We build machine tools and printing presses, and keep them running ourselves under service contracts.
We need a brushless AC servo motor with built-in speed and position sensing, to drive ball screws, belts and gearboxes.

1. Volume: 3,000 a year. Price: up to 450 euros each.
2. Torque: 6.6 Nm lasting at standstill and 23 Nm for 1 s. Speed: up to 6,000 rpm. Supply: our controllers' 300 V DC bus.
3. Cooling: air up to 40 °C and the machine frame that it is bolted to. There is no blown air or water.
4. Mounting: pilot 95 j6, 3 mm high; four M8 bolts on a 130 mm circle. Shaft end 19 k6 x 40 mm, key 6 x 6 x 32, M6 centre thread.
5. Shaft load: 600 N belt pull at the middle of the shaft end, and 150 N pushing inward. Bearings to last 20,000 h at a mean 3,000 rpm.
6. Room behind the mounting face, without plugs: 350 mm long, 130 mm wide, 125 mm above the shaft axis.
7. Mass: at most 14 kg, so that one fitter can lift it.
8. Coolant mist and dust: IP65.
9. Our cables stay. The nine-pole power plug (1 3/8-18 UNEF) comes along the top from the drive end. The feedback plug is M23, 12-pole.
10. The controller supplies 15 V. It needs three on-off position signals for block commutation, and a three-phase speed voltage of 3 V per 1,000 rpm, within 10% from 20 to 100 °C.
11. A 24 V loop must open when any winding overheats, also with the shaft jammed.
12. A second shaft end at the rear, 10 x 20 mm, for our own encoder. No brake.
13. Our fitters must be able to change bearings, seals and sensors with hand tools and a bench press.
14. The maker is an electric-motor works. Its largest stamping press gives 630 kN, and its winders draw coils in by hand.

The designer's answer:

### A torque rating that is really a heat rating

The motor is sealed and nothing blows on it, so 6.6 Nm at standstill depends on the heat that it can shed. I let the casing run 60 K above the air. Body and machine flange together shed an estimated 3.3 W/K, still to be tested, so the copper may lose 60 x 3.3, or about 200 W. The 23 Nm lasts only 1 s; current and magnets limit it.

### The mounting bolts set the stator's diameter

The M8 bolts sit 65 mm from the axis, and their 13 mm heads go in from behind the flange. A notch of 8 mm radius round each leaves 57 mm from the axis to the body's corner. Less a 4.5 mm wall, that gives a stator of 105 mm. A round body would also clear the bolts, but has no metal for the shield screws, 61.6 mm from the axis, and no flat for a terminal box. So the body is 115 mm square with notched corners.

### Ferrite magnets, paid for in length

Rare-earth magnets would make a shorter motor. The price aim speaks against them, and 350 mm of room leaves space for a longer stack. I take 24 ferrite arcs, 8 mm thick, in four rings.

Ferrite loses 0.2% of its flux per kelvin, so I size it at 100 °C. The mean gap flux is then an estimated 0.274 T, to be tested. With a 140 mm stack and twelve slots carrying current, 12 x 22 turns x 0.274 T x 0.14 m x 0.035 m = 0.354 Nm/A. So 6.6 Nm takes 18.6 A; a 120 mm stack would give 5.7 Nm from that current. Cold magnets give about 0.42 Nm/A, or 0.42 x 628 rad/s = 264 V at 6,000 rpm, under the 300 V bus. The peak takes an estimated 69 A, as the teeth begin to saturate.

Six poles put 36.7 mm x 0.274 T / 2 / 4 mm = 1.26 T into the 4 mm yoke. Four poles would put 1.9 T there.

### Nine equal coils for hand winding

Eighteen slots take nine equal coils, each spanning a full pole. Coils round single teeth would have shorter heads, but span only two thirds of a pole and lose part of the flat-topped voltage that block commutation needs. Each coil has 22 turns of three 1.0 mm wires, which pass singly through the 2.6 mm slot mouth. A phase has 27.5 m x 0.025 / 2.36 mm² = 0.29 ohm hot, so two phases lose 2 x 0.29 x 18.6² = 200 W, as allowed.

A jammed shaft leaves one phase without current, and a single thermal switch might sit on that one. Three 135 °C switches in series, one per phase, cover every position.

### A rotor that holds together at 6,000 rpm

The core is 72 stamped 2 mm sheets; its flux is steady enough for thick, cheap ones. Four packets take the key in different keyways, which steps the magnet rings by 5 degrees against cogging. A glass bandage holds the magnets. Their hoop pull is 0.91 kg x (628 rad/s)² x 0.030 m / 2π = 1.7 kN, or 44 MPa over 140 x 0.28 mm, where cured glass tape bears several hundred. The running gap is 0.5 mm.

### Belt pull on shaft and bearings

The belt pulls 39.5 mm ahead of the front bearing's centre, and the bearings are 191.5 mm apart. At worst the front one carries 724 N plus about 20 N of rotor weight, the rear one 124 N plus 18 N. A 20 mm front bearing would leave a step of half a millimetre behind the 19 mm shaft end. A 6205 leaves nearly 3 mm for a pulley to stop against. It is the fixed bearing; the rear 6203 floats against a wave spring.

The C45 shaft sees 600 N x 20 mm / 673 mm³ = 18 MPa of bending at the 19 mm shoulder, and 17 MPa of torsion at 23 Nm. Even tripled at a notch, that is far below its fatigue limit of about 250 MPa. The front seal runs at nearly 8 m/s, so its track is hardened and ground.

### Housing and castings

The housing is extruded in 6063, sawn and bored. The die forms notches and screw ports along the whole length, where a casting would need draft and a long core. In cast iron the same shape would weigh 4.3 kg in place of 1.6, and take the motor to 14.7 kg.

The stator is shrunk in with at least 0.10 mm of interference. Aluminium outgrows steel by 0.0012 mm/K here, so the grip lasts to about 103 °C, and the housing reaches 100 at standstill and an estimated 110 at a constant 6,000 rpm. I therefore add heat-cured epoxy, which alone carries 23 Nm at 0.01 MPa.

Both shields are A356 from gravity dies, as their thick hubs need sound metal for the bearing seats. Cup, lid and power box are thinner and are die-cast in A380.

### Speed and position behind the rear bearing

A six-pole ring magnet turns in a nine-tooth stator and gives the speed voltage. A second ring works three Hall latches on a board. Latches that read the main magnets would sit in the end winding's field and heat. A 1 mm steel plate screens the two sensors from each other. Both rings are magnetised from their keyways, so the poles return to their places after a bearing change, and slots in the board allow 5.5 degrees of trim each way.

### Leads and plugs

With 130 mm of width, the power box has to sit on top. Its receptacle faces the drive end. Each phase has two leads and two 35 A pins, 70 A together. The feedback receptacle sits on the rear shield, so the cup behind it comes off without undoing a wire.

### Assembly and service

The housing goes over the stator at 160 °C. The front shield, with bearing, rotor and seal, enters from the front, and the rear shield follows. Sensors, cup, lid and power box come next.

For new bearings the fitter takes off lid, cup, board, clamp nut, position hub, screen plate and tacho hub, undoes the front shield and draws the rotor out forward. The rear shield stays on.

### Check against the brief

- Volume and price: not costed, which is due before release. Ferrite, the extruded housing and equal coils serve the price.
- 6.6 Nm: not shown, as its 200 W take all of an estimated cooling; if the heat test fails, the stack must grow. 23 Nm: met by calculation if the controllers give 69 A, to be asked; flux to be tested. 6,000 rpm on 300 V: met by calculation, 264 V with cold magnets.
- Mounting and both shaft ends: met in size (pilot 95 x 3 mm, holes on 130 mm, ends 19 x 40 and 10 x 20 mm); the pilot's drawing must call for j6. No brake is fitted.
- Shaft load: met, at 18 MPa bending and 17 torsion. Bearings: (14,000 / 744)³ million turns is 37,000 h at 3,000 rpm, so fatigue life is met (the spring opposes the push, and at most 100 N acts lengthwise, too little to shorten it); grease life near 100 °C is to be tested.
- Room: met, with 317 mm length, 116.9 mm width over the nameplate rivets and the warning sign opposite, and 111.2 mm above the axis.
- Mass: met at about 12 kg (stator iron 2.8, winding 1.8, housing 1.6, rotor 3.9, rest 1.9).
- IP65: every joint has a seal; to be tested.
- Plugs: met in type and place; the pin assignment of the buyer's cables is still to be had from him. Position signals: met. Speed voltage: set at 60 °C, it drifts 0.2% x 40 K = 8% each way, of 10% allowed; to be tested.
- Overheating loop: provided in every phase; to be tested at stall.
- Service: met for bearings, seals and sensors. A burnt winding costs the housing too, as the stator is bonded in.
- Press and hand winding: met; of the press's 630 kN a stator sheet takes about 220 kN, and a rotor sheet 400 mm x 2 mm x 300 MPa = 240 kN.

Weak spots that stay open: at a constant 6,000 rpm the lasting torque falls to an estimated 4.5 Nm, and the mounting flange then reaches about 96 °C; the buyer must say whether his machines bear that. The pins have 1 A in hand at the peak, which has to be measured. The polyester slot wedges work at an estimated 125 °C, near their lasting limit, and the switches open only at 135: wedges, liners and separators must change to a class F film.

### A casing too hot to touch

At 100 to 110 °C the bare casing burns a hand at a touch, and the flange is hardly cooler. So each side of the housing carries a yellow hot-surface sign with 40 mm sides, as the machine may hide one of them. Foil and adhesive are bought for 150 °C. Signs keep no hand off, so an airy guard is still missing, unless the machine covers the motor; I have to ask.

design.py (build123d, millimetres) builds the pieces and their assembly, and ends with product, the parts list, where each made piece names the folder of its shop programs. Its other words: bodies: what moves as one, the first standing still; joins: how the copies of a body hold; joints: a tree, each at 0 in the pose drawn; flexible: thin and springy; cables: drawn only; order: each copy with the way it comes from, and how far; show: about six seconds of the product at work; stands: false if it is held, hung or bolted down; mounted: what a wall, door or bench holds; in_place: wound, tied or threaded where it sits; carries: the load of its use; yearly: how many are made in a year; spec: the ratings, loads, sizes and flows of such a product; drives: what moves each axis; tools: tool points with their payload. Part 1 of 3:

FILE: design.py
"""Brushless AC servo motor, 115 mm flange: 6.6 N m, 6000 rpm, brushless tachometer, second shaft end, no brake.

Round pieces are built along their own Z, which points to the motor's rear; their Y is up and their X points away from the nameplate.
A name that ends in _AT is a station along the shaft, from the flange face. A contour is a list of (radius, z).
"""
from math import atan2, cos, degrees, hypot, radians, sin, tan

from build123d import *


# ---- Frame
FRAME = 115
AXIS_HEIGHT = FRAME / 2
GRAVITY_DRAFT, DIE_DRAFT = 1.5, 1.0
GRAVITY_STOCK, DIE_STOCK = 1.0, 0.5
SPIGOT_PLAY = 0.07  # off the spigot's diameter
SPIGOT_LENGTH = 6
CORD, GLAND_WIDTH, GLAND_DEPTH = 1.5, 2.2, 1.2  # O-rings, squeezed by a fifth
GLAND_LAND = 1.6
GASKET, GASKET_FITTED = 1.0, 0.85  # the flat seals of both receptacles
PITCH = {2.5: 0.45, 3: 0.5, 4: 0.7, 5: 0.8, 6: 1.0}
TAP_DRILL = {2.5: 2.05, 3: 2.5, 4: 3.3, 5: 4.2, 6: 5.0}
CLEARANCE = {3: 3.4, 4: 4.5, 5: 5.5}
DRILL_POINT = 140

FLANGE_THICK, FLANGE_CORNER = 10, 15
PILOT_D, PILOT_HIGH = 95, 3
MOUNT_CIRCLE, MOUNT_HOLE = 130, 9
RECESS_D, RECESS_FLOOR, FRONT_WEB = 86, 5.5, 4
NOSE_D, NOSE_AT = 48, 2.5
RIBS, RIB_WIDTH, RIB_AT, RIB_DRAFT, RIB_ROUND = 8, 3, 3, 10, 1.2
FRONT_HUB_D = 61
FRONT_REGISTER = 103
TIE_X, TIE_Y = 52, 33
TIE_POINTS = [(sx * TIE_X, sy * TIE_Y) for sx, sy in ((1, 1), (-1, 1), (-1, -1), (1, -1))]
TIE_BORE, TIE_SUNK = 9, 5.3
TIE_THREAD = 18
RETAINER_CIRCLE, RETAINER_FIRST, RETAINER_BOSS = 61, 22.5, 7.6
RETAINER_D, RETAINER_BORE, RETAINER_THICK = 68.5, 44, 4
RETAINER_HEAD = 6.8
RETAINER_NIP = 0.2  # the hub ends this far short of the bearing, so that the retainer clamps the ring

# ---- Bearings and shaft seals: bore, outside, width
FRONT_BEARING, FRONT_BEARING_AT = (25, 52, 15), 12  # 6205, the fixed bearing
REAR_BEARING, REAR_BEARING_AT = (17, 40, 12), 205  # 6203, the floating bearing
FRONT_SEAL, REAR_SEAL = (25, 40, 7), (10, 22, 7)  # DIN 3760
SEAL_LAND_D, SEAL_LAND = 36, 1  # the front seal stops on it, clear of the circlip
WAVE_GAP, WAVE_D, WAVE_BORE, WAVE_STRIP, WAVES = 2, 39, 32, 0.5, 3
BEARING_CLIP = (23.9, 1.3, 1.2)  # DIN 471 for 25: groove, its width, thickness
COLLAR_AT = FRONT_BEARING_AT + FRONT_BEARING[2]
HUB_END = COLLAR_AT - RETAINER_NIP
REAR_BEARING_END = REAR_BEARING_AT + REAR_BEARING[2]

# ---- Housing: an extruded profile
HOUSING_LENGTH = 203
REAR_AT = FLANGE_THICK + HOUSING_LENGTH
NOTCH, NOTCH_ROOT = 38, 8
GROOVES, GROOVE_DEPTH = [(25.8, 29.6), (31.8, 35.4)], 1.5
PROFILE_EDGE = 0.5
REAR_REGISTER = 106
WINDOW_AT, WINDOW_SIDE, WINDOW_LONG, WINDOW_WIDE, WINDOW_CORNER = 191.2, -3.5, 16.6, 15, 6  # for the leads
EDGING, EDGING_LIP, EDGING_DEEP = 0.8, 1, 5.7
EARTH_AT, EARTH_SIDE, EARTH_SEAT_D, EARTH_SEAT_DEEP = 186, 10, 10, 0.3  # a spot face that is kept bare
FOOT_THREAD, FOOT_DRILLED = 4.4, 5.2  # blind, so that no water follows the box's screws
DOWEL, DOWEL_LENGTH = 4, 8  # ISO 2338 m6 in H7; it clocks the stator, and is shut in between the stack and the nameplate
KEY_DOWEL_AT, KEY_DOWEL_HIGH, DOWEL_PLAY = 88, 4.5, 0.15
NAMEPLATE, NAMEPLATE_CORNER, NAMEPLATE_AT = (76, 40, 0.5), 1, 61
RIVET, RIVET_HEAD, RIVET_HEAD_HIGH, RIVET_SPAN = 2, 3.5, 1.2, 71  # ISO 8746 grooved pins with round heads
RIVET_LENGTH, RIVET_DRILLED, RIVET_CLEARANCE = 3, 3, 2.2
WARNING_SIGN, WARNING_SIGN_CORNER, WARNING_SIGN_AT = (40, 0.2), 2, 150  # side and thickness; one on each side of the housing

# ---- Stator: 18 slots, 6 poles
STATOR_D, STATOR_BORE, STATOR_SHRINK = 105, 70, 0.1  # the seat is M7, so this is the least interference
STACK_AT, STACK_LENGTH, STATOR_SHEET = 41.5, 140, 0.5
STACK_END = STACK_AT + STACK_LENGTH
STATOR_SHEETS = round(STACK_LENGTH / STATOR_SHEET)
SLOTS, FIRST_SLOT = 18, 5
SLOT_PITCH = 360 / SLOTS
TOOTH, SLOT_MOUTH, SLOT_SHOULDER, SLOT_BOTTOM = 3.2, 2.6, 35.9, 48.5
SLOT_CENTRE = (SLOT_BOTTOM + TOOTH / 2) / (1 + sin(radians(SLOT_PITCH / 2)))
SLOT_RADIUS = SLOT_BOTTOM - SLOT_CENTRE
RESIN = 0.04
LINER, LINER_CUFF = 0.25, 2.5
WEDGE_THICK, WEDGE_BEND, WEDGE_LAP = 0.5, 0.5, 3  # the wedge is a channel whose legs lap the liner from inside
COIL_SPAN, COIL_PITCH = 3 * SLOT_PITCH, 2 * SLOT_PITCH
PHASES = {"U": 2, "V": 4, "W": 6}  # first slot
# the nine coils are alike: each head is an arc about a shifted centre, so it starts inside the coil before it and ends outside the next
HEAD_R, HEAD_SHIFT, HEAD_THICK, HEAD_CORNER, HEAD_OVERRUN = 43.4, 7.4, 4.2, 1.5, 6
HEAD_FROM, HEAD_TO = 4.5, 23.5  # beyond the stack
SEPARATOR_FROM, SEPARATOR_LAP, LACING = 3.6, 4, 0.6
STRAND, TAIL_R = 1.8, 50.7  # tails and jumpers with their sleeving
TAILS = {"U": 187.5, "V": 190.5, "W": 193.5}  # stations
JUMPERS = {"U": 44.6, "V": 41.8, "W": 39}  # radii
TAIL_END, LACING_R = 86, 46.4
SWITCH, SWITCH_AT, SWITCH_ANGLE = (5.5, 12, 2.4), 197, 90
SWITCH_PHASES = "UWV"  # one thermal switch on each of three neighbouring heads, all in series: a stalled rotor leaves any one phase cold
SWITCH_LEAD, SWITCH_LEAD_R, SWITCH_LEAD_DIP = 1.2, 51, 49.8  # the leads lie round the heads; the return dips under the window's edging
SWITCH_OUT, SWITCH_LINK, SWITCH_FLANK, SWITCH_TOP = -0.8, 3, 1.8, 1.6  # terminals: along the switch (to a pin, to the next switch), up its flank, across its top
STAR, STAR_ANGLE = (9, 10, 4), 40

# ---- Rotor: the rows of magnets are north and south in turn
POLES, MAGNET_RINGS, MAGNET_ARC, MAGNET_THICK, MAGNET_LENGTH = 6, 4, 52, 8, 35
POLE_PITCH = 360 / POLES
# each ring of magnets has its own packet of sheets, which is stacked to 35.3 to 37.3 with a sheet more or less
PACKET, ROTOR_SHEET = 36, 2
PACKET_SHEETS, CORE_LENGTH = round(PACKET / ROTOR_SHEET), MAGNET_RINGS * PACKET
CORE_AT = STACK_AT + (STACK_LENGTH - CORE_LENGTH) / 2
SKEWS = [(ring - (MAGNET_RINGS - 1) / 2) * SLOT_PITCH / MAGNET_RINGS for ring in range(MAGNET_RINGS)]
# every sheet has four keyways; each packet takes the key in another one, which gives its skew
CORE_KEYWAYS = [pole * POLE_PITCH - skew for pole, skew in zip((0, 3, 1, 4), SKEWS)]
AIR_GAP, BANDAGE = 0.5, 0.3
ROTOR_D = STATOR_BORE - 2 * AIR_GAP
MAGNET_D = ROTOR_D - 2 * BANDAGE
CORE_D, CORE_BORE = MAGNET_D - 2 * MAGNET_THICK, 28
CORE_PLAY, CORE_HOLE, CORE_HOLE_CIRCLE = 0.1, 6, 40
NIB_WIDE, NIB_HIGH, PUNCH_CORNER = 3.2, 1.5, 0.5  # the magnets lie between the nibs
END_PLATE_THICK, END_PLATE_HUB, END_PLATE_HUB_D, END_PLATE_SHRINK = 5, 8, 40, 0.07

# ---- Shaft: drive end IEC 60072 19 k6 x 40, centre DIN 332 M6, key DIN 6885 A
DRIVE_D, DRIVE_LENGTH, DRIVE_BLEND = 19, 40, 0.6
CENTRE_THREAD, CENTRE_DRILL, CENTRE_CONE = 18, 22, 9.6
# keys: width and height, length, depth in the shaft; all three lie in one line, on the far side
DRIVE_KEY, CORE_KEY, HUB_KEY = (6, 32, 3.5), (5, 140, 3), (3, 16, 1.8)
KEY_ANGLE, KEY_GRIP, KEY_ROOM, HUB_KEY_AT = -45, 0.03, 0.3, 240.5  # P9 in the shaft; room over the key's back
COLLAR_D, NECK_D, HUB_SEAT_D, NUT_THREAD, NUT_PITCH = 31, 22, 14, 12, 1
SECOND_D, SECOND_LENGTH, SECOND_CENTRE = 10, 20, 4
BEARING_GRIP, HUB_PLAY = 0.01, 0.03
TRACK_RELIEF = 0.1  # the seal's track is this much under size (h11), so the bearing passes it without touching

# ---- Rear shield, feedback cup and lid
REAR_PLATE, REAR_LENGTH, ROUND_D = 5.5, 35, 112
CUP_AT, CUP_LENGTH, LID_THICK = REAR_AT + REAR_LENGTH, 46, 3
LID_AT = CUP_AT + CUP_LENGTH
LID_D = 110.4
LUG_CIRCLE, LUG_FIRST, LUG_D, LUG_LENGTH, LUG_THREAD = 113, 22, 8.8, 10, 12
FLUTE_D = 9.2
LID_CIRCLE, LID_FIRST, LID_THREAD = 102, 45, 8.2
JACK_HOLES = 2  # M4 through the lid: its own screws push it off the O-ring
CUP_REGISTER, LID_REGISTER, CUP_WALL, CUP_FLANGE = 104, 86, 4.8, 4
REAR_WEB, REAR_HUB_D, REAR_HUB_HOLE, REAR_ROOM_D = (1, 5), 50, 30, 98
PAD_ANGLE, PAD_HEIGHT, PAD_WIDE, PAD_AT = 61, 59.5, 28, 234
SIGNAL_FLANGE, SIGNAL_FLANGE_THICK, SIGNAL_HOLES, SIGNAL_BORE, SIGNAL_THREAD = 25, 2.5, 19.8, 18, 5.4  # M23 flange receptacle

# ---- Tachometer and position sensors
TACHO_AT, TACHO_SHEETS, TACHO_SHEET = 228, 20, 0.5
TACHO_LENGTH = TACHO_SHEETS * TACHO_SHEET
TACHO_D, TACHO_BORE, TACHO_PLAY, TACHO_REGISTER = 70, 37, 0.15, 5
TACHO_TEETH, TACHO_TOOTH, TACHO_MOUTH, TACHO_SHOE, TACHO_YOKE = 9, 4, 2.5, 20, 27
TACHO_CIRCLE, TACHO_FIRST, TACHO_BOSS, TACHO_THREAD = 62, 30, 8, 9
INSULATOR_WALL, INSULATOR_PLAY, INSULATOR_THICK, INSULATOR_DEEP, INSULATOR_EDGE, MOULD_DRAFT = 1.0, 0.1, 1, 4.8, 0.5, 0.5
INSULATOR_BORE, INSULATOR_D, INSULATOR_RELIEF = 38, 60, 10.4
TACHO_COIL = (21.3, 25.1, 2.4)  # from, to along the tooth, and build
TACHO_STUD, TACHO_STUD_IN = 30, 8
TACHO_MAGNET = (25, 36, 8)
POSITION_MAGNET = (24, 38, 3.5)
POSITION_NORTH = 25  # a north pole of that ring, in degrees on from the keys
TACHO_NORTH = POSITION_NORTH + SLOT_PITCH / 2  # half a commutation step further, so that each step reads the flat top of one phase
SCREEN_SPACER, BOARD_SPACER, SPACER_FLATS, BOARD_SCREW = 6, 10, 5.5, 6
SCREEN_AT, SCREEN_THICK, SCREEN_D, SCREEN_BORE = TACHO_AT + TACHO_LENGTH + SCREEN_SPACER, 1, 72, 28
BOARD_AT, BOARD_THICK, BOARD_D, BOARD_BORE, BOARD_SWING = SCREEN_AT + SCREEN_THICK + BOARD_SPACER, 1.6, 78, 24, 6
HUB_NOSE_D, POSITION_HUB_AT, POSITION_MAGNET_AT, NUT_AT, NUT_HIGH = 22, 244, 248.5, 252.5, 10.8
HALL_R, HALL_ANGLES = 16, (170, 210, 250)
SIGNAL_SOCKET, TACHO_SOCKET = (10, 0, 28), (4, 23, -16)  # Minitek 2 mm, two rows, for 125 C: poles, x, y
SIGNAL_LEAD, SIGNAL_CUP = 0.9, 8  # ETFE leads
SOCKET_ROWS, SOCKET_PITCH, SOCKET_WIDE, SOCKET_HIGH, SOCKET_FLOOR, PLUG_HIGH = 2, 2, 6.3, 6.3, 1.5, 6.5

# ---- Power box and receptacle: thread 1 3/8-18 UNEF, flange holes 31.8 apart
FOOT_GASKET, LIMITER, LIMITER_D = 1.5, 1.2, 6  # four steel rings in the gasket carry the screws' load
BOX_AT, BOX_BASE = 186, FRAME + LIMITER
FOOT, FOOT_THICK, FOOT_CORNER, BOX_HOLES = 42, 5.2, 5, 31.8
BOX_WIDE, BOX_HIGH, BOX_HALF_LONG, BOX_EDGE = 38.6, 50.4, 18.6, 3
BOX_FACE, BOX_FLANGE, BOX_FLANGE_THICK, BOX_FLANGE_CORNER = 24.5, 41.4, 6.7, 4.5
OUTLET_HIGH = 31.6
NICHE_WIDE, NICHE_RAMP = 6.8, (21.1, 35.1)
BOX_ROOM, BOX_ROOM_CORNER, BOX_WALL, OUTLET_WIDE, OUTLET_CORNER, BOX_THREAD = 30, 12, 3.2, 29, 4, 7
RECEPTACLE_FLANGE, RECEPTACLE_D, RECEPTACLE_BORE, RECEPTACLE_LENGTH, RECEPTACLE_PITCH = 2.5, 35, 31, 19, 1.4
PIN_CIRCLE, POWER_PINS, SMALL_PINS, CUP_END = 15.4, (0, 52, 156, 204, 256, 308), (84, 122), 11
RECEPTACLE_AT = BOX_AT - BOX_FACE - GASKET_FITTED


# ---------------------------------------------------------------- shared sketches
LOW = (Align.CENTER, Align.CENTER, Align.MIN)


def slope(length, angle):
    return length * tan(radians(angle))


def polar(r, angle):
    return r * cos(radians(angle)), r * sin(radians(angle))


def ring_of(circle, count, first=0):
    return [polar(circle / 2, first + 360 * k / count) for k in range(count)]


def square_of(side):
    return [(sx * side / 2, sy * side / 2) for sx, sy in ((1, 1), (-1, 1), (-1, -1), (1, -1))]


def outline(points, plane=Plane.XY):
    """A closed outline; a third number rounds that corner."""
    with BuildSketch(plane) as sketch:
        with BuildLine():
            Polyline(*[p[:2] for p in points], close=True)
        make_face()
        for radius in sorted({p[2] for p in points if len(p) > 2}):
            fillet([v for v in sketch.vertices() if any(p[2:] == (radius,) and abs(v.X - p[0]) + abs(v.Y - p[1]) < 1e-4 for p in points)], radius)
    return sketch.sketch


def section(contour):
    return outline(contour, Plane.XZ)


def tapped_hole(size, thread, drilled):
    """A blind tapped hole that goes down from the origin."""
    core = TAP_DRILL[size] / 2
    with BuildPart() as hole:
        revolve(section([(0, 0), (size / 2, 0), (size / 2, -thread), (core, -thread), (core, -drilled), (0, -drilled - slope(core, 90 - DRILL_POINT / 2))]), Axis.Z)
    return hole.part


def spigot(register, root, way):
    """The contour of a spigot from its tip to its root; way is 1 if it points to the rear."""
    r, tip = (register - SPIGOT_PLAY) / 2, root + way * SPIGOT_LENGTH
    return [(r - 0.4, tip), (r, tip - way * 0.8), (r, root)]


def gland(register, root, way):
    """An O-ring groove in a spigot: radius of its floor, and its two flanks."""
    return register / 2 - GLAND_DEPTH, *sorted((root + way * GLAND_LAND, root + way * (GLAND_LAND + GLAND_WIDTH)))


def groove_section(floor, z0, z1):
    return section([(floor, z0), (floor + 2, z0), (floor + 2, z1), (floor, z1)])


# ---------------------------------------------------------------- front shield
FRONT_FACE_CUT = [(RECESS_D / 2 - 1, -PILOT_HIGH), (PILOT_D / 2 - 0.6, -PILOT_HIGH), (PILOT_D / 2, -PILOT_HIGH + 0.6), (PILOT_D / 2, 0), (FRAME * 0.68, 0)]
FRONT_SPIGOT_CUT = [(FRONT_REGISTER / 2 - 5, FLANGE_THICK + SPIGOT_LENGTH), *spigot(FRONT_REGISTER, FLANGE_THICK, 1), (FRAME * 0.68, FLANGE_THICK)]
SEAL_END = NOSE_AT + FRONT_SEAL[2]
FRONT_BORE_CUT = [(FRONT_BEARING[1] / 2 + 0.6, HUB_END), (FRONT_BEARING[1] / 2, HUB_END - 0.6), (FRONT_BEARING[1] / 2, FRONT_BEARING_AT),
                  (FRONT_SEAL[1] / 2, FRONT_BEARING_AT), (FRONT_SEAL[1] / 2, SEAL_END + SEAL_LAND), (SEAL_LAND_D / 2, SEAL_END + SEAL_LAND), (SEAL_LAND_D / 2, SEAL_END - 2)]
SEAL_SEAT_CUT = [(FRONT_SEAL[1] / 2 + 0.5, NOSE_AT), (FRONT_SEAL[1] / 2, NOSE_AT + 0.5), (FRONT_SEAL[1] / 2, SEAL_END), (SEAL_LAND_D / 2 - 1, SEAL_END)]
FRONT_GLAND = gland(FRONT_REGISTER, FLANGE_THICK, 1)


def front_shield_casting():
    s, draft, back = GRAVITY_STOCK, GRAVITY_DRAFT, RECESS_FLOOR + FRONT_WEB
    # a rib has a round crest, and blends into the floor
    root = RIB_WIDTH / 2 + slope(RECESS_FLOOR - RIB_AT, RIB_DRAFT)
    flank = [(RIB_WIDTH / 2, RIB_AT, RIB_ROUND), (root, RECESS_FLOOR - 0.1, RIB_ROUND), (root + 2.5, RECESS_FLOOR + 0.2), (root + 2.5, RECESS_FLOOR + 1)]
    with BuildPart() as rib:
        extrude(outline([*flank, *[(-y, *rest) for y, *rest in reversed(flank)]], Plane.YZ.offset(NOSE_D / 2 - 2)), (RECESS_D - NOSE_D) / 2 + 4, dir=(1, 0, 0))
    with BuildPart() as casting:
        with BuildSketch(Plane.XY.offset(FLANGE_THICK + s)):
            RectangleRounded(FRAME, FRAME, FLANGE_CORNER)
        extrude(amount=-FLANGE_THICK - 2 * s, taper=draft)
        Cylinder(PILOT_D / 2 + 0.5, 40, mode=Mode.SUBTRACT)
        # pilot ring, web, hub and spigot
        revolve(section([
            (RECESS_D / 2, -PILOT_HIGH - s), (PILOT_D / 2 + s, -PILOT_HIGH - s), (PILOT_D / 2 + s + 0.2, -s, 1.6),
            (FRAME / 2 - 3, -s), (FRAME / 2 - 3, FLANGE_THICK + s), (FRONT_REGISTER / 2 + s + 0.3, FLANGE_THICK + s, 1.6), (FRONT_REGISTER / 2 + s, FLANGE_THICK + SPIGOT_LENGTH + s),
            (FRONT_REGISTER / 2 - 3.5, FLANGE_THICK + SPIGOT_LENGTH + s), (FRONT_REGISTER / 2 - 4, back, 2), (FRONT_HUB_D / 2 + 0.6, back, 2), (FRONT_HUB_D / 2, HUB_END + s),
            (FRONT_BEARING[1] / 2 - s, HUB_END + s), (FRONT_BEARING[1] / 2 - s - 0.5, FRONT_BEARING_AT + s, 2), (SEAL_LAND_D / 2 - s + 0.2, FRONT_BEARING_AT + s),
            (SEAL_LAND_D / 2 - s, SEAL_END - s), (FRONT_SEAL[1] / 2 - s - 0.3, SEAL_END - s, 1), (FRONT_SEAL[1] / 2 - s, NOSE_AT),
            (NOSE_D / 2, NOSE_AT), (NOSE_D / 2 + 0.6, RECESS_FLOOR, 1), (RECESS_D / 2 - 0.6, RECESS_FLOOR, 2)]), Axis.Z)
        with PolarLocations(0, RIBS):
            add(rib.part)
        # bosses for the retainer's screws
        with BuildSketch(Plane.XY.offset(back - 1)):
            with PolarLocations(RETAINER_CIRCLE / 2, 4, RETAINER_FIRST):
                Circle(RETAINER_BOSS / 2 + 0.6)
        extrude(amount=HUB_END + s - back + 1, taper=draft)
    return casting.part


def make_front_shield():
    with BuildPart() as shield:
        add(front_shield_casting())
        for cut, z in ((FRONT_FACE_CUT, -10), (FRONT_SPIGOT_CUT, 20)):
            revolve(section([*cut, (cut[-1][0], z), (cut[0][0], z)]), Axis.Z, mode=Mode.SUBTRACT)
        revolve(section([(0, 30), (40, 30), (40, HUB_END), *FRONT_BORE_CUT, (0, FRONT_BORE_CUT[-1][1])]), Axis.Z, mode=Mode.SUBTRACT)
        revolve(section([(0, NOSE_AT), *SEAL_SEAT_CUT, (0, SEAL_END)]), Axis.Z, mode=Mode.SUBTRACT)
        revolve(groove_section(*FRONT_GLAND), Axis.Z, mode=Mode.SUBTRACT)
        with Locations(*[Location((x, y, 0), (180, 0, 0)) for x, y in ring_of(MOUNT_CIRCLE, 4, 45)]):
            Hole(MOUNT_HOLE / 2, 12)
        with Locations(*[Location((x, y, 0), (180, 0, 0)) for x, y in TIE_POINTS]):
            CounterBoreHole(CLEARANCE[5] / 2, TIE_BORE / 2, TIE_SUNK, 12)
        with Locations(*[Location((x, y, RECESS_FLOOR), (180, 0, 0)) for x, y in ring_of(RETAINER_CIRCLE, 4, RETAINER_FIRST)]):
            CounterSinkHole(CLEARANCE[3] / 2, RETAINER_HEAD / 2, 25, 90)
    return shield.part


def make_bearing_retainer():
    with BuildPart() as retainer:
        with BuildSketch():
            Circle(RETAINER_D / 2)
            Circle(RETAINER_BORE / 2, mode=Mode.SUBTRACT)
            with PolarLocations(RETAINER_CIRCLE / 2, 4, RETAINER_FIRST):
                Circle(3 / 2, mode=Mode.SUBTRACT)
        extrude(amount=RETAINER_THICK)
    return retainer.part


# ---------------------------------------------------------------- housing
def housing_outline(grooves=(), inset=0.0):
    """The frame's section: a square whose corners are notched for the mounting bolts."""
    half, notch, edge = FRAME / 2 - inset, NOTCH - inset, PROFILE_EDGE
    side = [p for a, b in grooves for p in ((half, a, edge), (half - GROOVE_DEPTH, a, edge), (half - GROOVE_DEPTH, b, edge), (half, b, edge))] + [(half, notch, 2 * edge)]
    quarter = [*side, (notch, notch, NOTCH_ROOT + inset), *[(y, x, r) for x, y, r in reversed(side)]]
    return [(x * c - y * s, x * s + y * c, r) for c, s in ((1, 0), (0, 1), (-1, 0), (0, -1)) for x, y, r in quarter]


SCREW_PORTS = TIE_POINTS + [(y, x) for x, y in TIE_POINTS]
# the rear register runs on to the stack, so the stator's seat is no longer than the stack
HOUSING_BORE = [(REAR_REGISTER / 2 + 0.4, HOUSING_LENGTH), (REAR_REGISTER / 2, HOUSING_LENGTH - 1), (REAR_REGISTER / 2, STACK_END - FLANGE_THICK + 3),
                (STATOR_D / 2, STACK_END - FLANGE_THICK), (STATOR_D / 2, STACK_AT - FLANGE_THICK), (FRONT_REGISTER / 2, STACK_AT - FLANGE_THICK),
                (FRONT_REGISTER / 2, 1), (FRONT_REGISTER / 2 + 0.4, 0)]
RIVETS_AT = [NAMEPLATE_AT + side * RIVET_SPAN / 2 for side in (-1, 1)]
BOX_SCREWS = [(y, BOX_AT + x - FLANGE_THICK) for x, y in square_of(BOX_HOLES)]


def make_housing():
    top = Plane((0, FRAME / 2, 0), x_dir=(-1, 0, 0), z_dir=(0, 1, 0))
    with BuildPart() as housing:
        extrude(outline(housing_outline(GROOVES)), HOUSING_LENGTH, dir=(0, 0, 1))
        revolve(section([(0, HOUSING_LENGTH), *HOUSING_BORE, (0, 0)]), Axis.Z, mode=Mode.SUBTRACT)
        # eight screw ports run through the profile; four are tapped at both ends
        with BuildSketch():
            with Locations(*SCREW_PORTS):
                Circle(TAP_DRILL[5] / 2)
        extrude(amount=HOUSING_LENGTH, mode=Mode.SUBTRACT)
        with Locations(*[(x, y, z) for x, y in TIE_POINTS for z in (TIE_THREAD / 2, HOUSING_LENGTH - TIE_THREAD / 2)]):
            Cylinder(5 / 2, TIE_THREAD, mode=Mode.SUBTRACT)
        with BuildSketch(top):
            with Locations((-WINDOW_SIDE, WINDOW_AT - FLANGE_THICK)):
                RectangleRounded(WINDOW_WIDE, WINDOW_LONG, WINDOW_CORNER)
        extrude(amount=-12, mode=Mode.SUBTRACT)
        with Locations(top):
            with Locations((-EARTH_SIDE, EARTH_AT - FLANGE_THICK)):
                CounterBoreHole(4 / 2, EARTH_SEAT_D / 2, EARTH_SEAT_DEEP, 12)
            with Locations(*BOX_SCREWS):
                add(tapped_hole(3, FOOT_THREAD, FOOT_DRILLED), mode=Mode.SUBTRACT)
        with Locations(Plane((-FRAME / 2, KEY_DOWEL_HIGH, KEY_DOWEL_AT - FLANGE_THICK), z_dir=(-1, 0, 0))):
            Hole(DOWEL / 2, 12)
        with Locations(*[Plane((-FRAME / 2, 0, station - FLANGE_THICK), z_dir=(-1, 0, 0)) for station in RIVETS_AT]):
            Hole(RIVET / 2, RIVET_DRILLED)
    return housing.part


def make_edging():
    """A strip of silicone that is bent round the window's edge."""
    with BuildPart() as edging:
        for grow, amount in ((EDGING_LIP, EDGING), (-RESIN, -EDGING_DEEP)):
            with BuildSketch():
                RectangleRounded(WINDOW_LONG + 2 * grow, WINDOW_WIDE + 2 * grow, WINDOW_CORNER + grow)
                RectangleRounded(WINDOW_LONG - 2 * EDGING, WINDOW_WIDE - 2 * EDGING, WINDOW_CORNER - EDGING, mode=Mode.SUBTRACT)
            extrude(amount=amount)
    return edging.part


def make_nameplate():
    with BuildPart() as plate:
        with BuildSketch():
            RectangleRounded(*NAMEPLATE[:2], NAMEPLATE_CORNER)
            with GridLocations(RIVET_SPAN, 1, 2, 1):
                Circle(RIVET_CLEARANCE / 2, mode=Mode.SUBTRACT)
        extrude(amount=NAMEPLATE[2])
    return plate.part


# ---------------------------------------------------------------- stator
def slot_side(u, inset=0.0):
    """Half the width of a stator slot at u from the axis."""
    return slope(u, SLOT_PITCH / 2) - (TOOTH / 2 + inset) / cos(radians(SLOT_PITCH / 2))


def slot_sketch(start, inset=0.0):
    """A round-bottomed slot on the X axis between parallel teeth, from start outward."""
    u, v = polar(SLOT_RADIUS - inset, 90 + SLOT_PITCH / 2)
    with BuildSketch() as slot:
        with BuildLine():
            Polyline((SLOT_CENTRE + u, v), (start, slot_side(start, inset)), (start, -slot_side(start, inset)), (SLOT_CENTRE + u, -v))
            ThreePointArc((SLOT_CENTRE + u, -v), (SLOT_BOTTOM - inset, 0), (SLOT_CENTRE + u, v))
        make_face()
    return slot.sketch


NOTCH_ANGLE, NOTCH_FLOOR = 180 - FIRST_SLOT, FRAME / 2 - DOWEL_LENGTH - 0.3  # the dowel's notch lies behind a tooth


def make_stator_lamination():
    slot = slot_sketch(SLOT_SHOULDER)
    with BuildPart() as lamination:
        with BuildSketch():
            Circle((STATOR_D + STATOR_SHRINK) / 2)
            Circle(STATOR_BORE / 2, mode=Mode.SUBTRACT)
            with PolarLocations(0, SLOTS):
                add(slot, mode=Mode.SUBTRACT)
            with PolarLocations(SLOT_SHOULDER, SLOTS):
                Rectangle(4, SLOT_MOUTH, mode=Mode.SUBTRACT)
            with PolarLocations(0, 1, NOTCH_ANGLE):
                with Locations((NOTCH_FLOOR, -KEY_DOWEL_HIGH)):
                    Rectangle(DOWEL, DOWEL + DOWEL_PLAY, align=(Align.MIN, Align.CENTER), mode=Mode.SUBTRACT)
        extrude(amount=STATOR_SHEET)
    return lamination.part


LINER_LENGTH = STACK_LENGTH + 2 * LINER_CUFF
LINER_RADIUS = SLOT_RADIUS - RESIN - LINER
LINER_WRAP = 180 + SLOT_PITCH
LINER_LEG = (SLOT_CENTRE - SLOT_SHOULDER - RESIN) / cos(radians(SLOT_PITCH / 2)) - slope(SLOT_RADIUS, SLOT_PITCH / 2)  # up to the tooth's tip
LINED = LINER + 2 * RESIN
WEDGE_BACK = SLOT_SHOULDER + RESIN
WEDGE_FRONT = WEDGE_BACK + WEDGE_THICK


def make_slot_liner():
    """A strip of film wrapped round the slot's bottom, whose centre is its origin."""
    with BuildPart() as liner:
        with BuildSketch():
            with BuildLine():
                arc = CenterArc((0, 0), LINER_RADIUS + LINER / 2, -LINER_WRAP / 2, LINER_WRAP)
                Line(arc @ 1, arc @ 1 + (arc % 1) * LINER_LEG)
                Line(arc @ 0 - (arc % 0) * LINER_LEG, arc @ 0)
            trace(line_width=LINER)
        extrude(amount=LINER_LENGTH)
    return liner.part


def wedge_outline():
    """A channel whose legs follow the liner's."""
    half = [(WEDGE_BACK, LINED, WEDGE_BEND + WEDGE_THICK), (WEDGE_BACK + WEDGE_LAP, LINED), (WEDGE_BACK + WEDGE_LAP, LINED + WEDGE_THICK), (WEDGE_FRONT, LINED + WEDGE_THICK, WEDGE_BEND)]
    half = [(u - WEDGE_BACK, slot_side(u, inset), *r) for u, inset, *r in half]
    return [*half, *[(u, -v, *r) for u, v, *r in reversed(half)]]


def make_slot_wedge():
    """It shuts the slot's mouth. Its back is its origin."""
    with BuildPart() as wedge:
        extrude(outline(wedge_outline()), LINER_LENGTH, dir=(0, 0, 1))
    return wedge.part


SLOT_ANGLES = [FIRST_SLOT + k * SLOT_PITCH for k in range(SLOTS)]
COIL_ANGLES = SLOT_ANGLES[::2]
HEAD_CENTRE = polar(HEAD_SHIFT, COIL_SPAN / 2 + 90)  # of the coil that starts on the X axis


def head_radius(angle, side=0.0):
    """How far from the axis a coil's head lies, so many degrees past its first slot. side is 1 for its outer face and -1 for its inner one."""
    across, along = polar(HEAD_SHIFT, angle - COIL_SPAN / 2)
    return along + ((HEAD_R + side * HEAD_THICK / 2) ** 2 - across ** 2) ** 0.5


def head_angle(angle):
    """The same place, as seen from the head's own centre."""
    x, y = polar(head_radius(angle), angle)
    return degrees(atan2(y - HEAD_CENTRE[1], x - HEAD_CENTRE[0]))


def arc_bar(r, thick, z0, z1, a0, a1, corner=(), centre=(0, 0)):
    """A bar that is bent round an upright axis, from angle a0 to a1."""
    across = Plane((*centre, 0), (*polar(1, a0), 0), (*polar(1, a0 - 90), 0))
    with BuildPart() as bar:
        revolve(outline([(r + side * thick / 2, z, *corner) for side, z in ((-1, z0), (1, z0), (1, z1), (-1, z1))], across), Axis((*centre, 0), (0, 0, 1)), a1 - a0)
    return bar.part


def bundle_sketch():
    """The room inside liner and wedge: 107 mm2, which 66 wires of 1.09 over the enamel fill to 74 % by their squares."""
    inset, floor, lap = LINED + WEDGE_THICK + RESIN, WEDGE_FRONT + RESIN, WEDGE_BACK + WEDGE_LAP + 0.1
    half = [(floor, slot_side(floor, inset), WEDGE_BEND), (lap, slot_side(lap, inset))]
    with BuildSketch() as bundle:
        add(slot_sketch(lap, LINED))
        add(outline([*half, *[(u, -v, *r) for u, v, *r in reversed(half)]]))
    return bundle.sketch


def make_coil():
    """22 turns of three wires in hand. The origin is the stack's middle."""
    # the wires are one bundle, which necks where they fan out from the slot into the head
    end, cuff = STACK_LENGTH / 2, STACK_LENGTH / 2 + LINER_CUFF
    with BuildPart() as head:
        add(arc_bar(HEAD_R, HEAD_THICK, end + HEAD_FROM, end + HEAD_TO, head_angle(-HEAD_OVERRUN), head_angle(COIL_SPAN + HEAD_OVERRUN), (HEAD_CORNER,), HEAD_CENTRE))
        for slot in (0, COIL_SPAN):
            add(arc_bar(HEAD_R, HEAD_THICK - 0.2, cuff + 0.1, end + HEAD_FROM + 2 * HEAD_CORNER, *[head_angle(slot + side * (HEAD_OVERRUN - 0.2)) for side in (-1, 1)], centre=HEAD_CENTRE))
    with BuildPart() as coil:
        with BuildSketch():
            with PolarLocations(0, 2, 0, 2 * COIL_SPAN):
                add(bundle_sketch())
        extrude(amount=cuff + 0.4, both=True)
        add(head.part)
        mirror(head.part, Plane.XY)
    return coil.part


JUMPER_Z = STACK_LENGTH / 2 + HEAD_TO + LACING + 0.2


def jumper_from(phase):
    """The angle at which the head of a phase's first coil passes under its jumper."""
    return SLOT_ANGLES[PHASES[phase]] + min(range(round(COIL_SPAN)), key=lambda angle: abs(head_radius(angle) - JUMPERS[phase]))


def make_winding(phase):
    """One phase: three coils in series, and the tail that leads to the window. The origin is the stack's middle."""
    first, jumper, r, half = SLOT_ANGLES[PHASES[phase]], jumper_from(phase), JUMPERS[phase], STRAND / 2
    tail = TAILS[phase] - STACK_AT - STACK_LENGTH / 2
    with BuildPart() as winding:
        with PolarLocations(0, 3, first):
            add(make_coil())
        add(arc_bar(r, STRAND, JUMPER_Z, JUMPER_Z + STRAND, jumper - 2, jumper + 242, (0.6,)))
        with PolarLocations(r, 3, jumper):
            with Locations((0, 0, JUMPER_Z)):
                Cylinder(half - 0.1, 2 * STRAND - 1)
        add(arc_bar(TAIL_R, STRAND, tail - half, tail + half, TAIL_END, first + COIL_SPAN + 2, (0.6,)))
        with Locations(Plane((*polar(TAIL_R, first + COIL_SPAN), tail), z_dir=(*polar(-1, first + COIL_SPAN), 0))):
            Cylinder(half - 0.1, TAIL_R - head_radius(COIL_SPAN), align=LOW)
    return winding.part


SEPARATOR_R, SEPARATOR_HIGH = HEAD_R + HEAD_THICK / 2 + RESIN, HEAD_TO - SEPARATOR_FROM
SEPARATOR_START = head_angle(-HEAD_OVERRUN - SEPARATOR_LAP)
SEPARATOR_WRAP = head_angle(COIL_SPAN - COIL_PITCH + HEAD_OVERRUN + SEPARATOR_LAP) - SEPARATOR_START


def make_phase_separator():
    """A strip of film between two heads, which reaches past both ends of their overlap."""
    with BuildPart() as separator:
        revolve(section([(SEPARATOR_R, 0), (SEPARATOR_R + LINER, 0), (SEPARATOR_R + LINER, SEPARATOR_HIGH), (SEPARATOR_R, SEPARATOR_HIGH)]), Axis.Z, SEPARATOR_WRAP)
    return separator.part


def make_lacing():
    """One cord, chain-stitched round each pair of heads and their separator. The origin is the stack's end face."""
    tooth, room = SLOT_PITCH / 2, LACING / 2 + 0.1
    r0, r1, z0, z1 = head_radius(tooth, -1) - room, head_radius(tooth + COIL_PITCH, 1) + room, SEPARATOR_FROM - room, HEAD_TO + LACING / 2 + RESIN
    # the cord is drawn square, and without its knots
    with BuildPart() as stitch:
        with BuildSketch(Plane.XZ):
            with Locations(((r0 + r1) / 2, (z0 + z1) / 2)):
                RectangleRounded(r1 - r0 + LACING, z1 - z0 + LACING, 1 + LACING)
                RectangleRounded(r1 - r0 - LACING, z1 - z0 - LACING, 1, mode=Mode.SUBTRACT)
        extrude(amount=LACING / 2, both=True)
    with BuildPart() as lacing:
        with Locations((0, 0, z1 - LACING / 2)):
            add(make_ring(2 * LACING_R - LACING, 2 * LACING_R + LACING, LACING))
        with PolarLocations(0, len(COIL_ANGLES), tooth):
            add(stitch.part)
    return lacing.part


def make_thermal_switch():
    with BuildPart() as switch:
        Box(*SWITCH, align=LOW)
        fillet(switch.edges().filter_by(Axis.Y), 0.6)
    return switch.part


def make_star_sleeve():
    with BuildPart() as sleeve:
        Box(*STAR, align=LOW)
        fillet(sleeve.edges().filter_by(Axis.Y), 1)
    return sleeve.part


# ---------------------------------------------------------------- rotor
CORE_END = CORE_AT + CORE_LENGTH
CORE_FROM = CORE_AT - END_PLATE_HUB
CORE_SEAT_END = CORE_END + END_PLATE_HUB + 6  # the rear plate is pushed up to the core, however long that has come out
SHAFT_END = LID_AT + LID_THICK + SECOND_LENGTH
THREAD_FROM, THREAD_TO = NUT_AT - 1, NUT_AT + NUT_HIGH + 3
# each step of the shaft: diameter, from, to, lead-in
FRONT_STEPS = [(DRIVE_D, -DRIVE_LENGTH, 0, 1), (FRONT_SEAL[0] - TRACK_RELIEF, 0, FRONT_BEARING_AT, 0.6),
               (FRONT_BEARING[0] + BEARING_GRIP, FRONT_BEARING_AT, COLLAR_AT, TRACK_RELIEF / 2), (COLLAR_D, COLLAR_AT, CORE_FROM, 0.4)]
REAR_STEPS = [(SECOND_D, SHAFT_END, THREAD_TO, 0.6), (NUT_THREAD, THREAD_TO, THREAD_FROM - 2, 0.85), (HUB_SEAT_D - HUB_PLAY, THREAD_FROM - 2, REAR_BEARING_END - 0.5, 0.5),
              (REAR_BEARING[0] + BEARING_GRIP, REAR_BEARING_END - 0.5, REAR_BEARING_AT, 0.5), (NECK_D, REAR_BEARING_AT, CORE_SEAT_END, 0.4),
              (CORE_BORE, CORE_SEAT_END, CORE_FROM, 0.8)]
CLIP_SEAT = (BEARING_CLIP[0] / 2, FRONT_BEARING_AT - BEARING_CLIP[1], FRONT_BEARING_AT)
THREAD_RELIEF = (NUT_THREAD / 2 - 0.8, THREAD_FROM - 2, THREAD_FROM)
# each key: its sizes, the station of its middle, the shaft's diameter there
KEY_SEATS = [(DRIVE_KEY, -DRIVE_LENGTH / 2, DRIVE_D), (CORE_KEY, CORE_AT + CORE_LENGTH / 2, CORE_BORE), (HUB_KEY, HUB_KEY_AT, HUB_SEAT_D)]
# the front seal runs at 7.9 m/s, so its track is induction hardened to 55 HRC and ground; the rear one runs greased at 3.1 m/s on ground steel
TRACK = (1, SEAL_END)


def stepped(steps):
    """The contour of shaft steps, each with its lead-in chamfer."""
    return [p for d, a, b, lead in steps for p in ((d / 2 - lead, a), (d / 2, a + (lead if b > a else -lead)), (d / 2, b))]


def make_shaft():
    with BuildPart() as shaft:
        revolve(section([(0, -DRIVE_LENGTH), *stepped(FRONT_STEPS), *stepped(REAR_STEPS)[::-1], (0, SHAFT_END)]), Axis.Z)
        fillet(shaft.edges().filter_by(GeomType.CIRCLE).filter_by_position(Axis.Z, 0, 0).sort_by(SortBy.RADIUS)[0], DRIVE_BLEND)
        for groove in (CLIP_SEAT, THREAD_RELIEF):
            revolve(groove_section(*groove), Axis.Z, mode=Mode.SUBTRACT)
        with Locations(Location((0, 0, -DRIVE_LENGTH), (180, 0, 0))):
            add(tapped_hole(6, CENTRE_THREAD, CENTRE_DRILL), mode=Mode.SUBTRACT)
        for d, z, way in ((CENTRE_CONE, -DRIVE_LENGTH, 1), (SECOND_CENTRE, SHAFT_END, -1)):
            revolve(section([(0, z), (d / 2, z), (0, z + way * slope(d / 2, 60))]), Axis.Z, mode=Mode.SUBTRACT)
        for (wide, long, deep), station, d in KEY_SEATS:
            with BuildSketch(Plane.YZ.offset(d / 2 - deep)):
                with Locations((0, station)):
                    SlotOverall(long, wide - KEY_GRIP, rotation=90)
            extrude(amount=wide, mode=Mode.SUBTRACT)
    return shaft.part


def make_key(wide, long, _):
    with BuildPart() as key:
        with BuildSketch(Plane.YZ):
            SlotOverall(long, wide, rotation=90)
        extrude(amount=wide)
        chamfer(key.faces().sort_by(Axis.X)[-1].edges() + key.faces().sort_by(Axis.X)[0].edges(), wide / 20)
    return key.part


def keyway_floor(key, d):
    """How far from the axis the keyway in a hub ends."""
    return d / 2 - key[2] + key[0] + KEY_ROOM


CORE_R, CORE_KEYWAY = CORE_D / 2 - RESIN, (4, CORE_KEY[0] + CORE_PLAY, PUNCH_CORNER)


def make_rotor_lamination():
    with BuildPart() as lamination:
        with BuildSketch():
            Circle(CORE_R)
            with PolarLocations(CORE_R, POLES):
                RectangleRounded(2 * NIB_HIGH, NIB_WIDE, PUNCH_CORNER)
            Circle((CORE_BORE + CORE_PLAY) / 2, mode=Mode.SUBTRACT)
            with Locations(*[Location((*polar(keyway_floor(CORE_KEY, CORE_BORE), angle), 0), angle) for angle in CORE_KEYWAYS]):
                RectangleRounded(*CORE_KEYWAY, align=(Align.MAX, Align.CENTER), mode=Mode.SUBTRACT)
            with PolarLocations(CORE_HOLE_CIRCLE / 2, POLES, POLE_PITCH / 2):
                Circle(CORE_HOLE / 2, mode=Mode.SUBTRACT)
        extrude(amount=ROTOR_SHEET)
    return lamination.part


END_PLATE_OUTSIDE = [(END_PLATE_HUB_D / 2 - 0.5, END_PLATE_HUB), (END_PLATE_HUB_D / 2, END_PLATE_HUB - 0.5), (END_PLATE_HUB_D / 2, END_PLATE_THICK),
                     (MAGNET_D / 2 - 0.5, END_PLATE_THICK), (MAGNET_D / 2, END_PLATE_THICK - 0.5), (MAGNET_D / 2, 0)]
END_PLATE_BORE = (CORE_BORE - END_PLATE_SHRINK) / 2


def make_rotor_end_plate():
    """Closes the core and carries the bandage's edge. It is shrunk on: at 200 C its bore is 0.05 clear of the seat."""
    # the holes that balance it differ from rotor to rotor and are left out
    r = END_PLATE_BORE
    with BuildPart() as plate:
        revolve(section([*END_PLATE_OUTSIDE, (r + 0.6, 0), (r, 0.6), (r, END_PLATE_HUB - 0.6), (r + 0.6, END_PLATE_HUB)]), Axis.Z)
    return plate.part


def make_magnet():
    with BuildPart() as magnet:
        revolve(section([(CORE_D / 2, 0), (MAGNET_D / 2, 0), (MAGNET_D / 2, MAGNET_LENGTH), (CORE_D / 2, MAGNET_LENGTH)]), Axis.Z, MAGNET_ARC)
    return magnet.part


def make_ring(bore, outside, length):
    with BuildPart() as ring:
        with BuildSketch():
            Circle(outside / 2)
            Circle(bore / 2, mode=Mode.SUBTRACT)
        extrude(amount=length)
    return ring.part


def make_bandage():
    return make_ring(MAGNET_D + RESIN, ROTOR_D, CORE_LENGTH + 2 * (END_PLATE_THICK - 1))


# ---------------------------------------------------------------- rear shield
REAR_HUB_FRONT, WAVE_SEAT = REAR_BEARING_AT - REAR_AT - 0.5, REAR_BEARING_END + WAVE_GAP - REAR_AT
TACHO_SEAT = TACHO_AT - REAR_AT
REAR_SPIGOT_CUT = [(REAR_REGISTER / 2 - 6, -SPIGOT_LENGTH), *spigot(REAR_REGISTER, 0, -1), (FRAME * 0.62, 0)]
REAR_BORE_CUT = [(REAR_BEARING[1] / 2 + 0.6, REAR_HUB_FRONT), (REAR_BEARING[1] / 2, REAR_HUB_FRONT + 0.6), (REAR_BEARING[1] / 2, WAVE_SEAT), (REAR_HUB_HOLE / 2 - 1, WAVE_SEAT)]
CUP_SPIGOT_CUT = [(REAR_ROOM_D / 2 - 1.5, REAR_LENGTH + SPIGOT_LENGTH), *spigot(CUP_REGISTER, REAR_LENGTH, 1), (FRAME * 0.56, REAR_LENGTH)]
TACHO_SEAT_CUT = [(TACHO_D / 2 + 0.6, TACHO_SEAT + TACHO_REGISTER), (TACHO_D / 2, TACHO_SEAT + TACHO_REGISTER - 0.6), (TACHO_D / 2, TACHO_SEAT), (TACHO_YOKE - 2, TACHO_SEAT)]
REAR_GLAND, CUP_GLAND = gland(REAR_REGISTER, 0, -1), gland(CUP_REGISTER, REAR_LENGTH, 1)
PAD = Plane((*polar(PAD_HEIGHT, PAD_ANGLE), PAD_AT - REAR_AT), x_dir=(0, 0, 1), z_dir=(*polar(1, PAD_ANGLE), 0))
PAD_FLAT = SIGNAL_FLANGE / 2 + 0.5  # the milled face begins this far before the receptacle's axis


def lug_outline(grow):
    """A screw lug on the X axis, round at the tip and spreading into the wall."""
    r, tip, root = LUG_D / 2 + grow, LUG_CIRCLE / 2 + LUG_D / 2 + grow, REAR_ROOM_D / 2 - 1
    return [(root, -r - 2.2), (tip, -0.83 * r, r - 0.15), (tip, 0.83 * r, r - 0.15), (root, r + 2.2)]


def pad_outline(grow):
    half, top = PAD_WIDE / 2 + grow, PAD_HEIGHT + GRAVITY_STOCK + grow
    return [(top - 14, -half), (top, -half, 2 + grow), (top, half, 2 + grow), (top - 14, half)]

def drafted(shape, z0, z1, draft=GRAVITY_DRAFT):
    """A body of that outline which narrows from z0 to z1."""
    with BuildPart() as body:
        loft([outline(shape(slope(z1 - z0, draft)), Plane.XY.offset(z0)), outline(shape(0), Plane.XY.offset(z1))], ruled=True)
    return body.part


def rear_shield_casting():
    s, draft, length = GRAVITY_STOCK, GRAVITY_DRAFT, REAR_LENGTH + 2 * GRAVITY_STOCK
    grow, (web0, web1), tip = slope(length - s, draft), REAR_WEB, REAR_LENGTH + SPIGOT_LENGTH + s
    parting, lug, pad = Plane.XY.offset(-s), drafted(lug_outline, -s, REAR_LENGTH + s, DIE_DRAFT), drafted(pad_outline, -s, REAR_LENGTH + s)
    plate = drafted(lambda more: housing_outline(inset=0.15 - more), -s, REAR_PLATE)
    with BuildPart() as casting:
        with BuildSketch(parting):
            Circle(ROUND_D / 2 + grow)
        extrude(amount=length, taper=draft)
        # shallow flutes give the key room at the four screws
        with Locations(*[(x, y, REAR_PLATE) for x, y in TIE_POINTS]):
            Cone(5.4, 6.4, length - REAR_PLATE, align=LOW, mode=Mode.SUBTRACT)
        add(plate)
        with PolarLocations(0, 4, LUG_FIRST):
            add(lug)
        add(pad, rotation=(0, 0, PAD_ANGLE))
        with Locations((0, 0, REAR_LENGTH / 2)):
            Cylinder(REAR_ROOM_D / 2 + 1, 2 * length, mode=Mode.SUBTRACT)
        # wall, both spigots, web, bearing hub and the tachometer's seat
        r_spigot, r_hub, r_seat = REAR_REGISTER / 2 + s, REAR_HUB_D / 2, TACHO_D / 2
        revolve(section([
            (r_spigot - 0.3, -SPIGOT_LENGTH - s), (r_spigot, -s, 1.6), (r_spigot + 2, -s), (r_spigot, web1), (CUP_REGISTER / 2 + s, REAR_LENGTH + s), (CUP_REGISTER / 2 + s - 0.3, tip), (REAR_ROOM_D / 2, tip), (REAR_ROOM_D / 2 - 1.2, web1, 2),
            (r_seat + 4.2, web1, 2), (r_seat + 3.6, TACHO_SEAT + TACHO_REGISTER + s), (r_seat - s, TACHO_SEAT + TACHO_REGISTER + s), (r_seat - s - 0.6, web1, 2),
            (r_hub - 1, web1, 1), (r_hub - 1.4, WAVE_SEAT + 3), (REAR_HUB_HOLE / 2, WAVE_SEAT + 3), (REAR_HUB_HOLE / 2 + 0.2, WAVE_SEAT - s),
            (REAR_BEARING[1] / 2 - s - 0.5, WAVE_SEAT - s, 1), (REAR_BEARING[1] / 2 - s, REAR_HUB_FRONT - s), (r_hub, REAR_HUB_FRONT - s), (r_hub + 0.4, web0, 2),
            (r_spigot - 5.4, web0, 2), (r_spigot - 5, -SPIGOT_LENGTH - s)]), Axis.Z)
        with BuildSketch(Plane.XY.offset(web1 - 1)):
            with PolarLocations(TACHO_CIRCLE / 2 + 0.5, 3, TACHO_FIRST):
                RectangleRounded(TACHO_BOSS + 1.6, TACHO_BOSS + 0.6, 3)
        extrude(amount=TACHO_SEAT + s - web1 + 1, taper=draft)
    return casting.part


def make_rear_shield():
    with BuildPart() as shield:
        add(rear_shield_casting())
        for cut, z in ((REAR_SPIGOT_CUT, -12), (CUP_SPIGOT_CUT, 45)):
            revolve(section([*cut, (cut[-1][0], z), (cut[0][0], z)]), Axis.Z, mode=Mode.SUBTRACT)
        for cut, r, z in ((REAR_BORE_CUT, 30, -12), (TACHO_SEAT_CUT, 42, 25)):
            revolve(section([(0, z), (r, z), (r, cut[0][1]), *cut, (0, cut[-1][1])]), Axis.Z, mode=Mode.SUBTRACT)
        for groove in (REAR_GLAND, CUP_GLAND):
            revolve(groove_section(*groove), Axis.Z, mode=Mode.SUBTRACT)
        with Locations(*[(x, y, REAR_PLATE) for x, y in TIE_POINTS]):
            Hole(CLEARANCE[5] / 2, REAR_PLATE)
        with Locations(*[(x, y, REAR_LENGTH) for x, y in ring_of(LUG_CIRCLE, 4, LUG_FIRST)]):
            add(tapped_hole(4, LUG_THREAD, LUG_THREAD + 2.5), mode=Mode.SUBTRACT)
        with Locations(*[(x, y, TACHO_SEAT) for x, y in ring_of(TACHO_CIRCLE, 3, TACHO_FIRST)]):
            add(tapped_hole(3, TACHO_THREAD, TACHO_THREAD + 2), mode=Mode.SUBTRACT)
        # the seat of the feedback receptacle
        with Locations(PAD):
            with Locations((-PAD_FLAT, 0)):
                Box(30, PAD_WIDE + 4, 3, align=(Align.MIN, Align.CENTER, Align.MIN), mode=Mode.SUBTRACT)
            Hole(SIGNAL_BORE / 2, 13)
            with Locations(*square_of(SIGNAL_HOLES)):
                add(tapped_hole(2.5, SIGNAL_THREAD, SIGNAL_THREAD + 0.8), mode=Mode.SUBTRACT)
    return shield.part


# ---------------------------------------------------------------- feedback cup and lid
CUP_SOCKET_CUT = [(CUP_REGISTER / 2 + 0.4, 0), (CUP_REGISTER / 2, 1), (CUP_REGISTER / 2, SPIGOT_LENGTH + 0.5), (CUP_REGISTER / 2 - 6, SPIGOT_LENGTH + 0.5)]
CUP_MOUTH_CUT = [(LID_REGISTER / 2 + 0.4, CUP_LENGTH), (LID_REGISTER / 2, CUP_LENGTH - 1), (LID_REGISTER / 2, CUP_LENGTH - SPIGOT_LENGTH - 1)]
LID_SPIGOT_CUT = [(LID_REGISTER / 2 - 5, -SPIGOT_LENGTH), *spigot(LID_REGISTER, 0, -1), (LID_D / 2 + 1.5, 0)]
LID_HUB_FRONT = LID_THICK - REAR_SEAL[2] - 1.5
LID_BORE_CUT = [(REAR_SEAL[1] / 2 + 0.5, LID_THICK), (REAR_SEAL[1] / 2, LID_THICK - 0.5), (REAR_SEAL[1] / 2, LID_THICK - REAR_SEAL[2]), (REAR_SEAL[1] / 2 - 3.5, LID_THICK - REAR_SEAL[2])]
LID_GLAND = gland(LID_REGISTER, 0, -1)


def feedback_cup_casting():
    s, length = DIE_STOCK, CUP_LENGTH + 2 * DIE_STOCK
    r_in, floor, r_mouth, lug = ROUND_D / 2 - CUP_WALL, CUP_LENGTH - CUP_FLANGE, LID_REGISTER / 2 - s, drafted(lug_outline, -s, LUG_LENGTH)
    with BuildPart() as room:
        revolve(section([(0, -s), (r_in + 0.3, -s), (r_in - slope(floor, DIE_DRAFT) - 0.1, floor, 1.5), (r_mouth + 3.5, floor, 1), (r_mouth + 3.2, CUP_LENGTH - SPIGOT_LENGTH),
                         (r_mouth, CUP_LENGTH - SPIGOT_LENGTH), (r_mouth - 0.3, CUP_LENGTH + s), (0, CUP_LENGTH + s)]), Axis.Z)
        # the wall follows the flutes; bosses take the lid's screws
        with Locations(*[(x, y, SPIGOT_LENGTH + 1) for x, y in ring_of(LUG_CIRCLE, 4, LUG_FIRST)]):
            Cone(FLUTE_D / 2 + 2.4, FLUTE_D / 2 + 3.4, floor - SPIGOT_LENGTH, align=LOW, mode=Mode.SUBTRACT)
        with Locations(*[(x, y, CUP_LENGTH - LID_THREAD - 4.5) for x, y in ring_of(LID_CIRCLE - 1, 4, LID_FIRST)]):
            Cone(3.5, 4.3, LID_THREAD + 1.5, align=LOW, mode=Mode.SUBTRACT)
    with BuildPart() as casting:
        with BuildSketch(Plane.XY.offset(-s)):
            Circle(ROUND_D / 2)
        extrude(amount=length, taper=DIE_DRAFT)
        with PolarLocations(0, 4, LUG_FIRST):
            add(lug)
        with Locations(*[(x, y, LUG_LENGTH) for x, y in ring_of(LUG_CIRCLE, 4, LUG_FIRST)]):
            Cone(FLUTE_D / 2, FLUTE_D / 2 + 0.7, length - LUG_LENGTH, align=LOW, mode=Mode.SUBTRACT)
        add(room.part, mode=Mode.SUBTRACT)
    return casting.part


def make_feedback_cup():
    with BuildPart() as cup:
        add(feedback_cup_casting())
        for cut, z in ((CUP_SOCKET_CUT, -2), (CUP_MOUTH_CUT, CUP_LENGTH + 2)):
            revolve(section([(0, z), (65, z), (65, cut[0][1]), *cut, (0, cut[-1][1])]), Axis.Z, mode=Mode.SUBTRACT)
        with Locations(*[(x, y, LUG_LENGTH) for x, y in ring_of(LUG_CIRCLE, 4, LUG_FIRST)]):
            Hole(CLEARANCE[4] / 2, LUG_LENGTH)
        with Locations(*[(x, y, CUP_LENGTH) for x, y in ring_of(LID_CIRCLE, 4, LID_FIRST)]):
            add(tapped_hole(4, LID_THREAD, LID_THREAD + 1.5), mode=Mode.SUBTRACT)
    return cup.part


def lid_casting():
    s, r_spigot, r_seal = DIE_STOCK, LID_REGISTER / 2, REAR_SEAL[1] / 2
    with BuildPart() as casting:
        revolve(section([
            (LID_D / 2, -s), (LID_D / 2 - 0.15, LID_THICK, 0.8), (r_seal - s, LID_THICK), (r_seal - s - 0.4, LID_THICK - REAR_SEAL[2] + s), (r_seal - 2.5, LID_THICK - REAR_SEAL[2] + s),
            (r_seal - 2.7, LID_HUB_FRONT), (r_seal + 3, LID_HUB_FRONT), (r_seal + 3.4, 0, 1.5), (r_spigot - 4, 0, 1.5), (r_spigot - 3.6, -SPIGOT_LENGTH - s),
            (r_spigot + s, -SPIGOT_LENGTH - s), (r_spigot + s + 0.2, -s, 0.8)]), Axis.Z)
        with Locations(*[(x, y, -s) for x, y in ring_of(LUG_CIRCLE, 4, LUG_FIRST)]):
            Cone(FLUTE_D / 2 + 0.7, FLUTE_D / 2 + 0.9, LID_THICK + s, align=LOW, mode=Mode.SUBTRACT)
    return casting.part


def make_lid():
    with BuildPart() as lid:
        add(lid_casting())
        revolve(section([*LID_SPIGOT_CUT, (LID_SPIGOT_CUT[-1][0], -10), (LID_SPIGOT_CUT[0][0], -10)]), Axis.Z, mode=Mode.SUBTRACT)
        revolve(section([(0, LID_THICK), *LID_BORE_CUT, (0, LID_BORE_CUT[-1][1])]), Axis.Z, mode=Mode.SUBTRACT)
        revolve(groove_section(*LID_GLAND), Axis.Z, mode=Mode.SUBTRACT)
        with Locations(*[(x, y, LID_THICK) for x, y in ring_of(LID_CIRCLE, 4, LID_FIRST)]):
            Hole(CLEARANCE[4] / 2, LID_THICK)
        with Locations(*[(x, y, LID_THICK) for x, y in ring_of(LID_CIRCLE, JACK_HOLES)]):
            Hole(4 / 2, LID_THICK)
    return lid.part
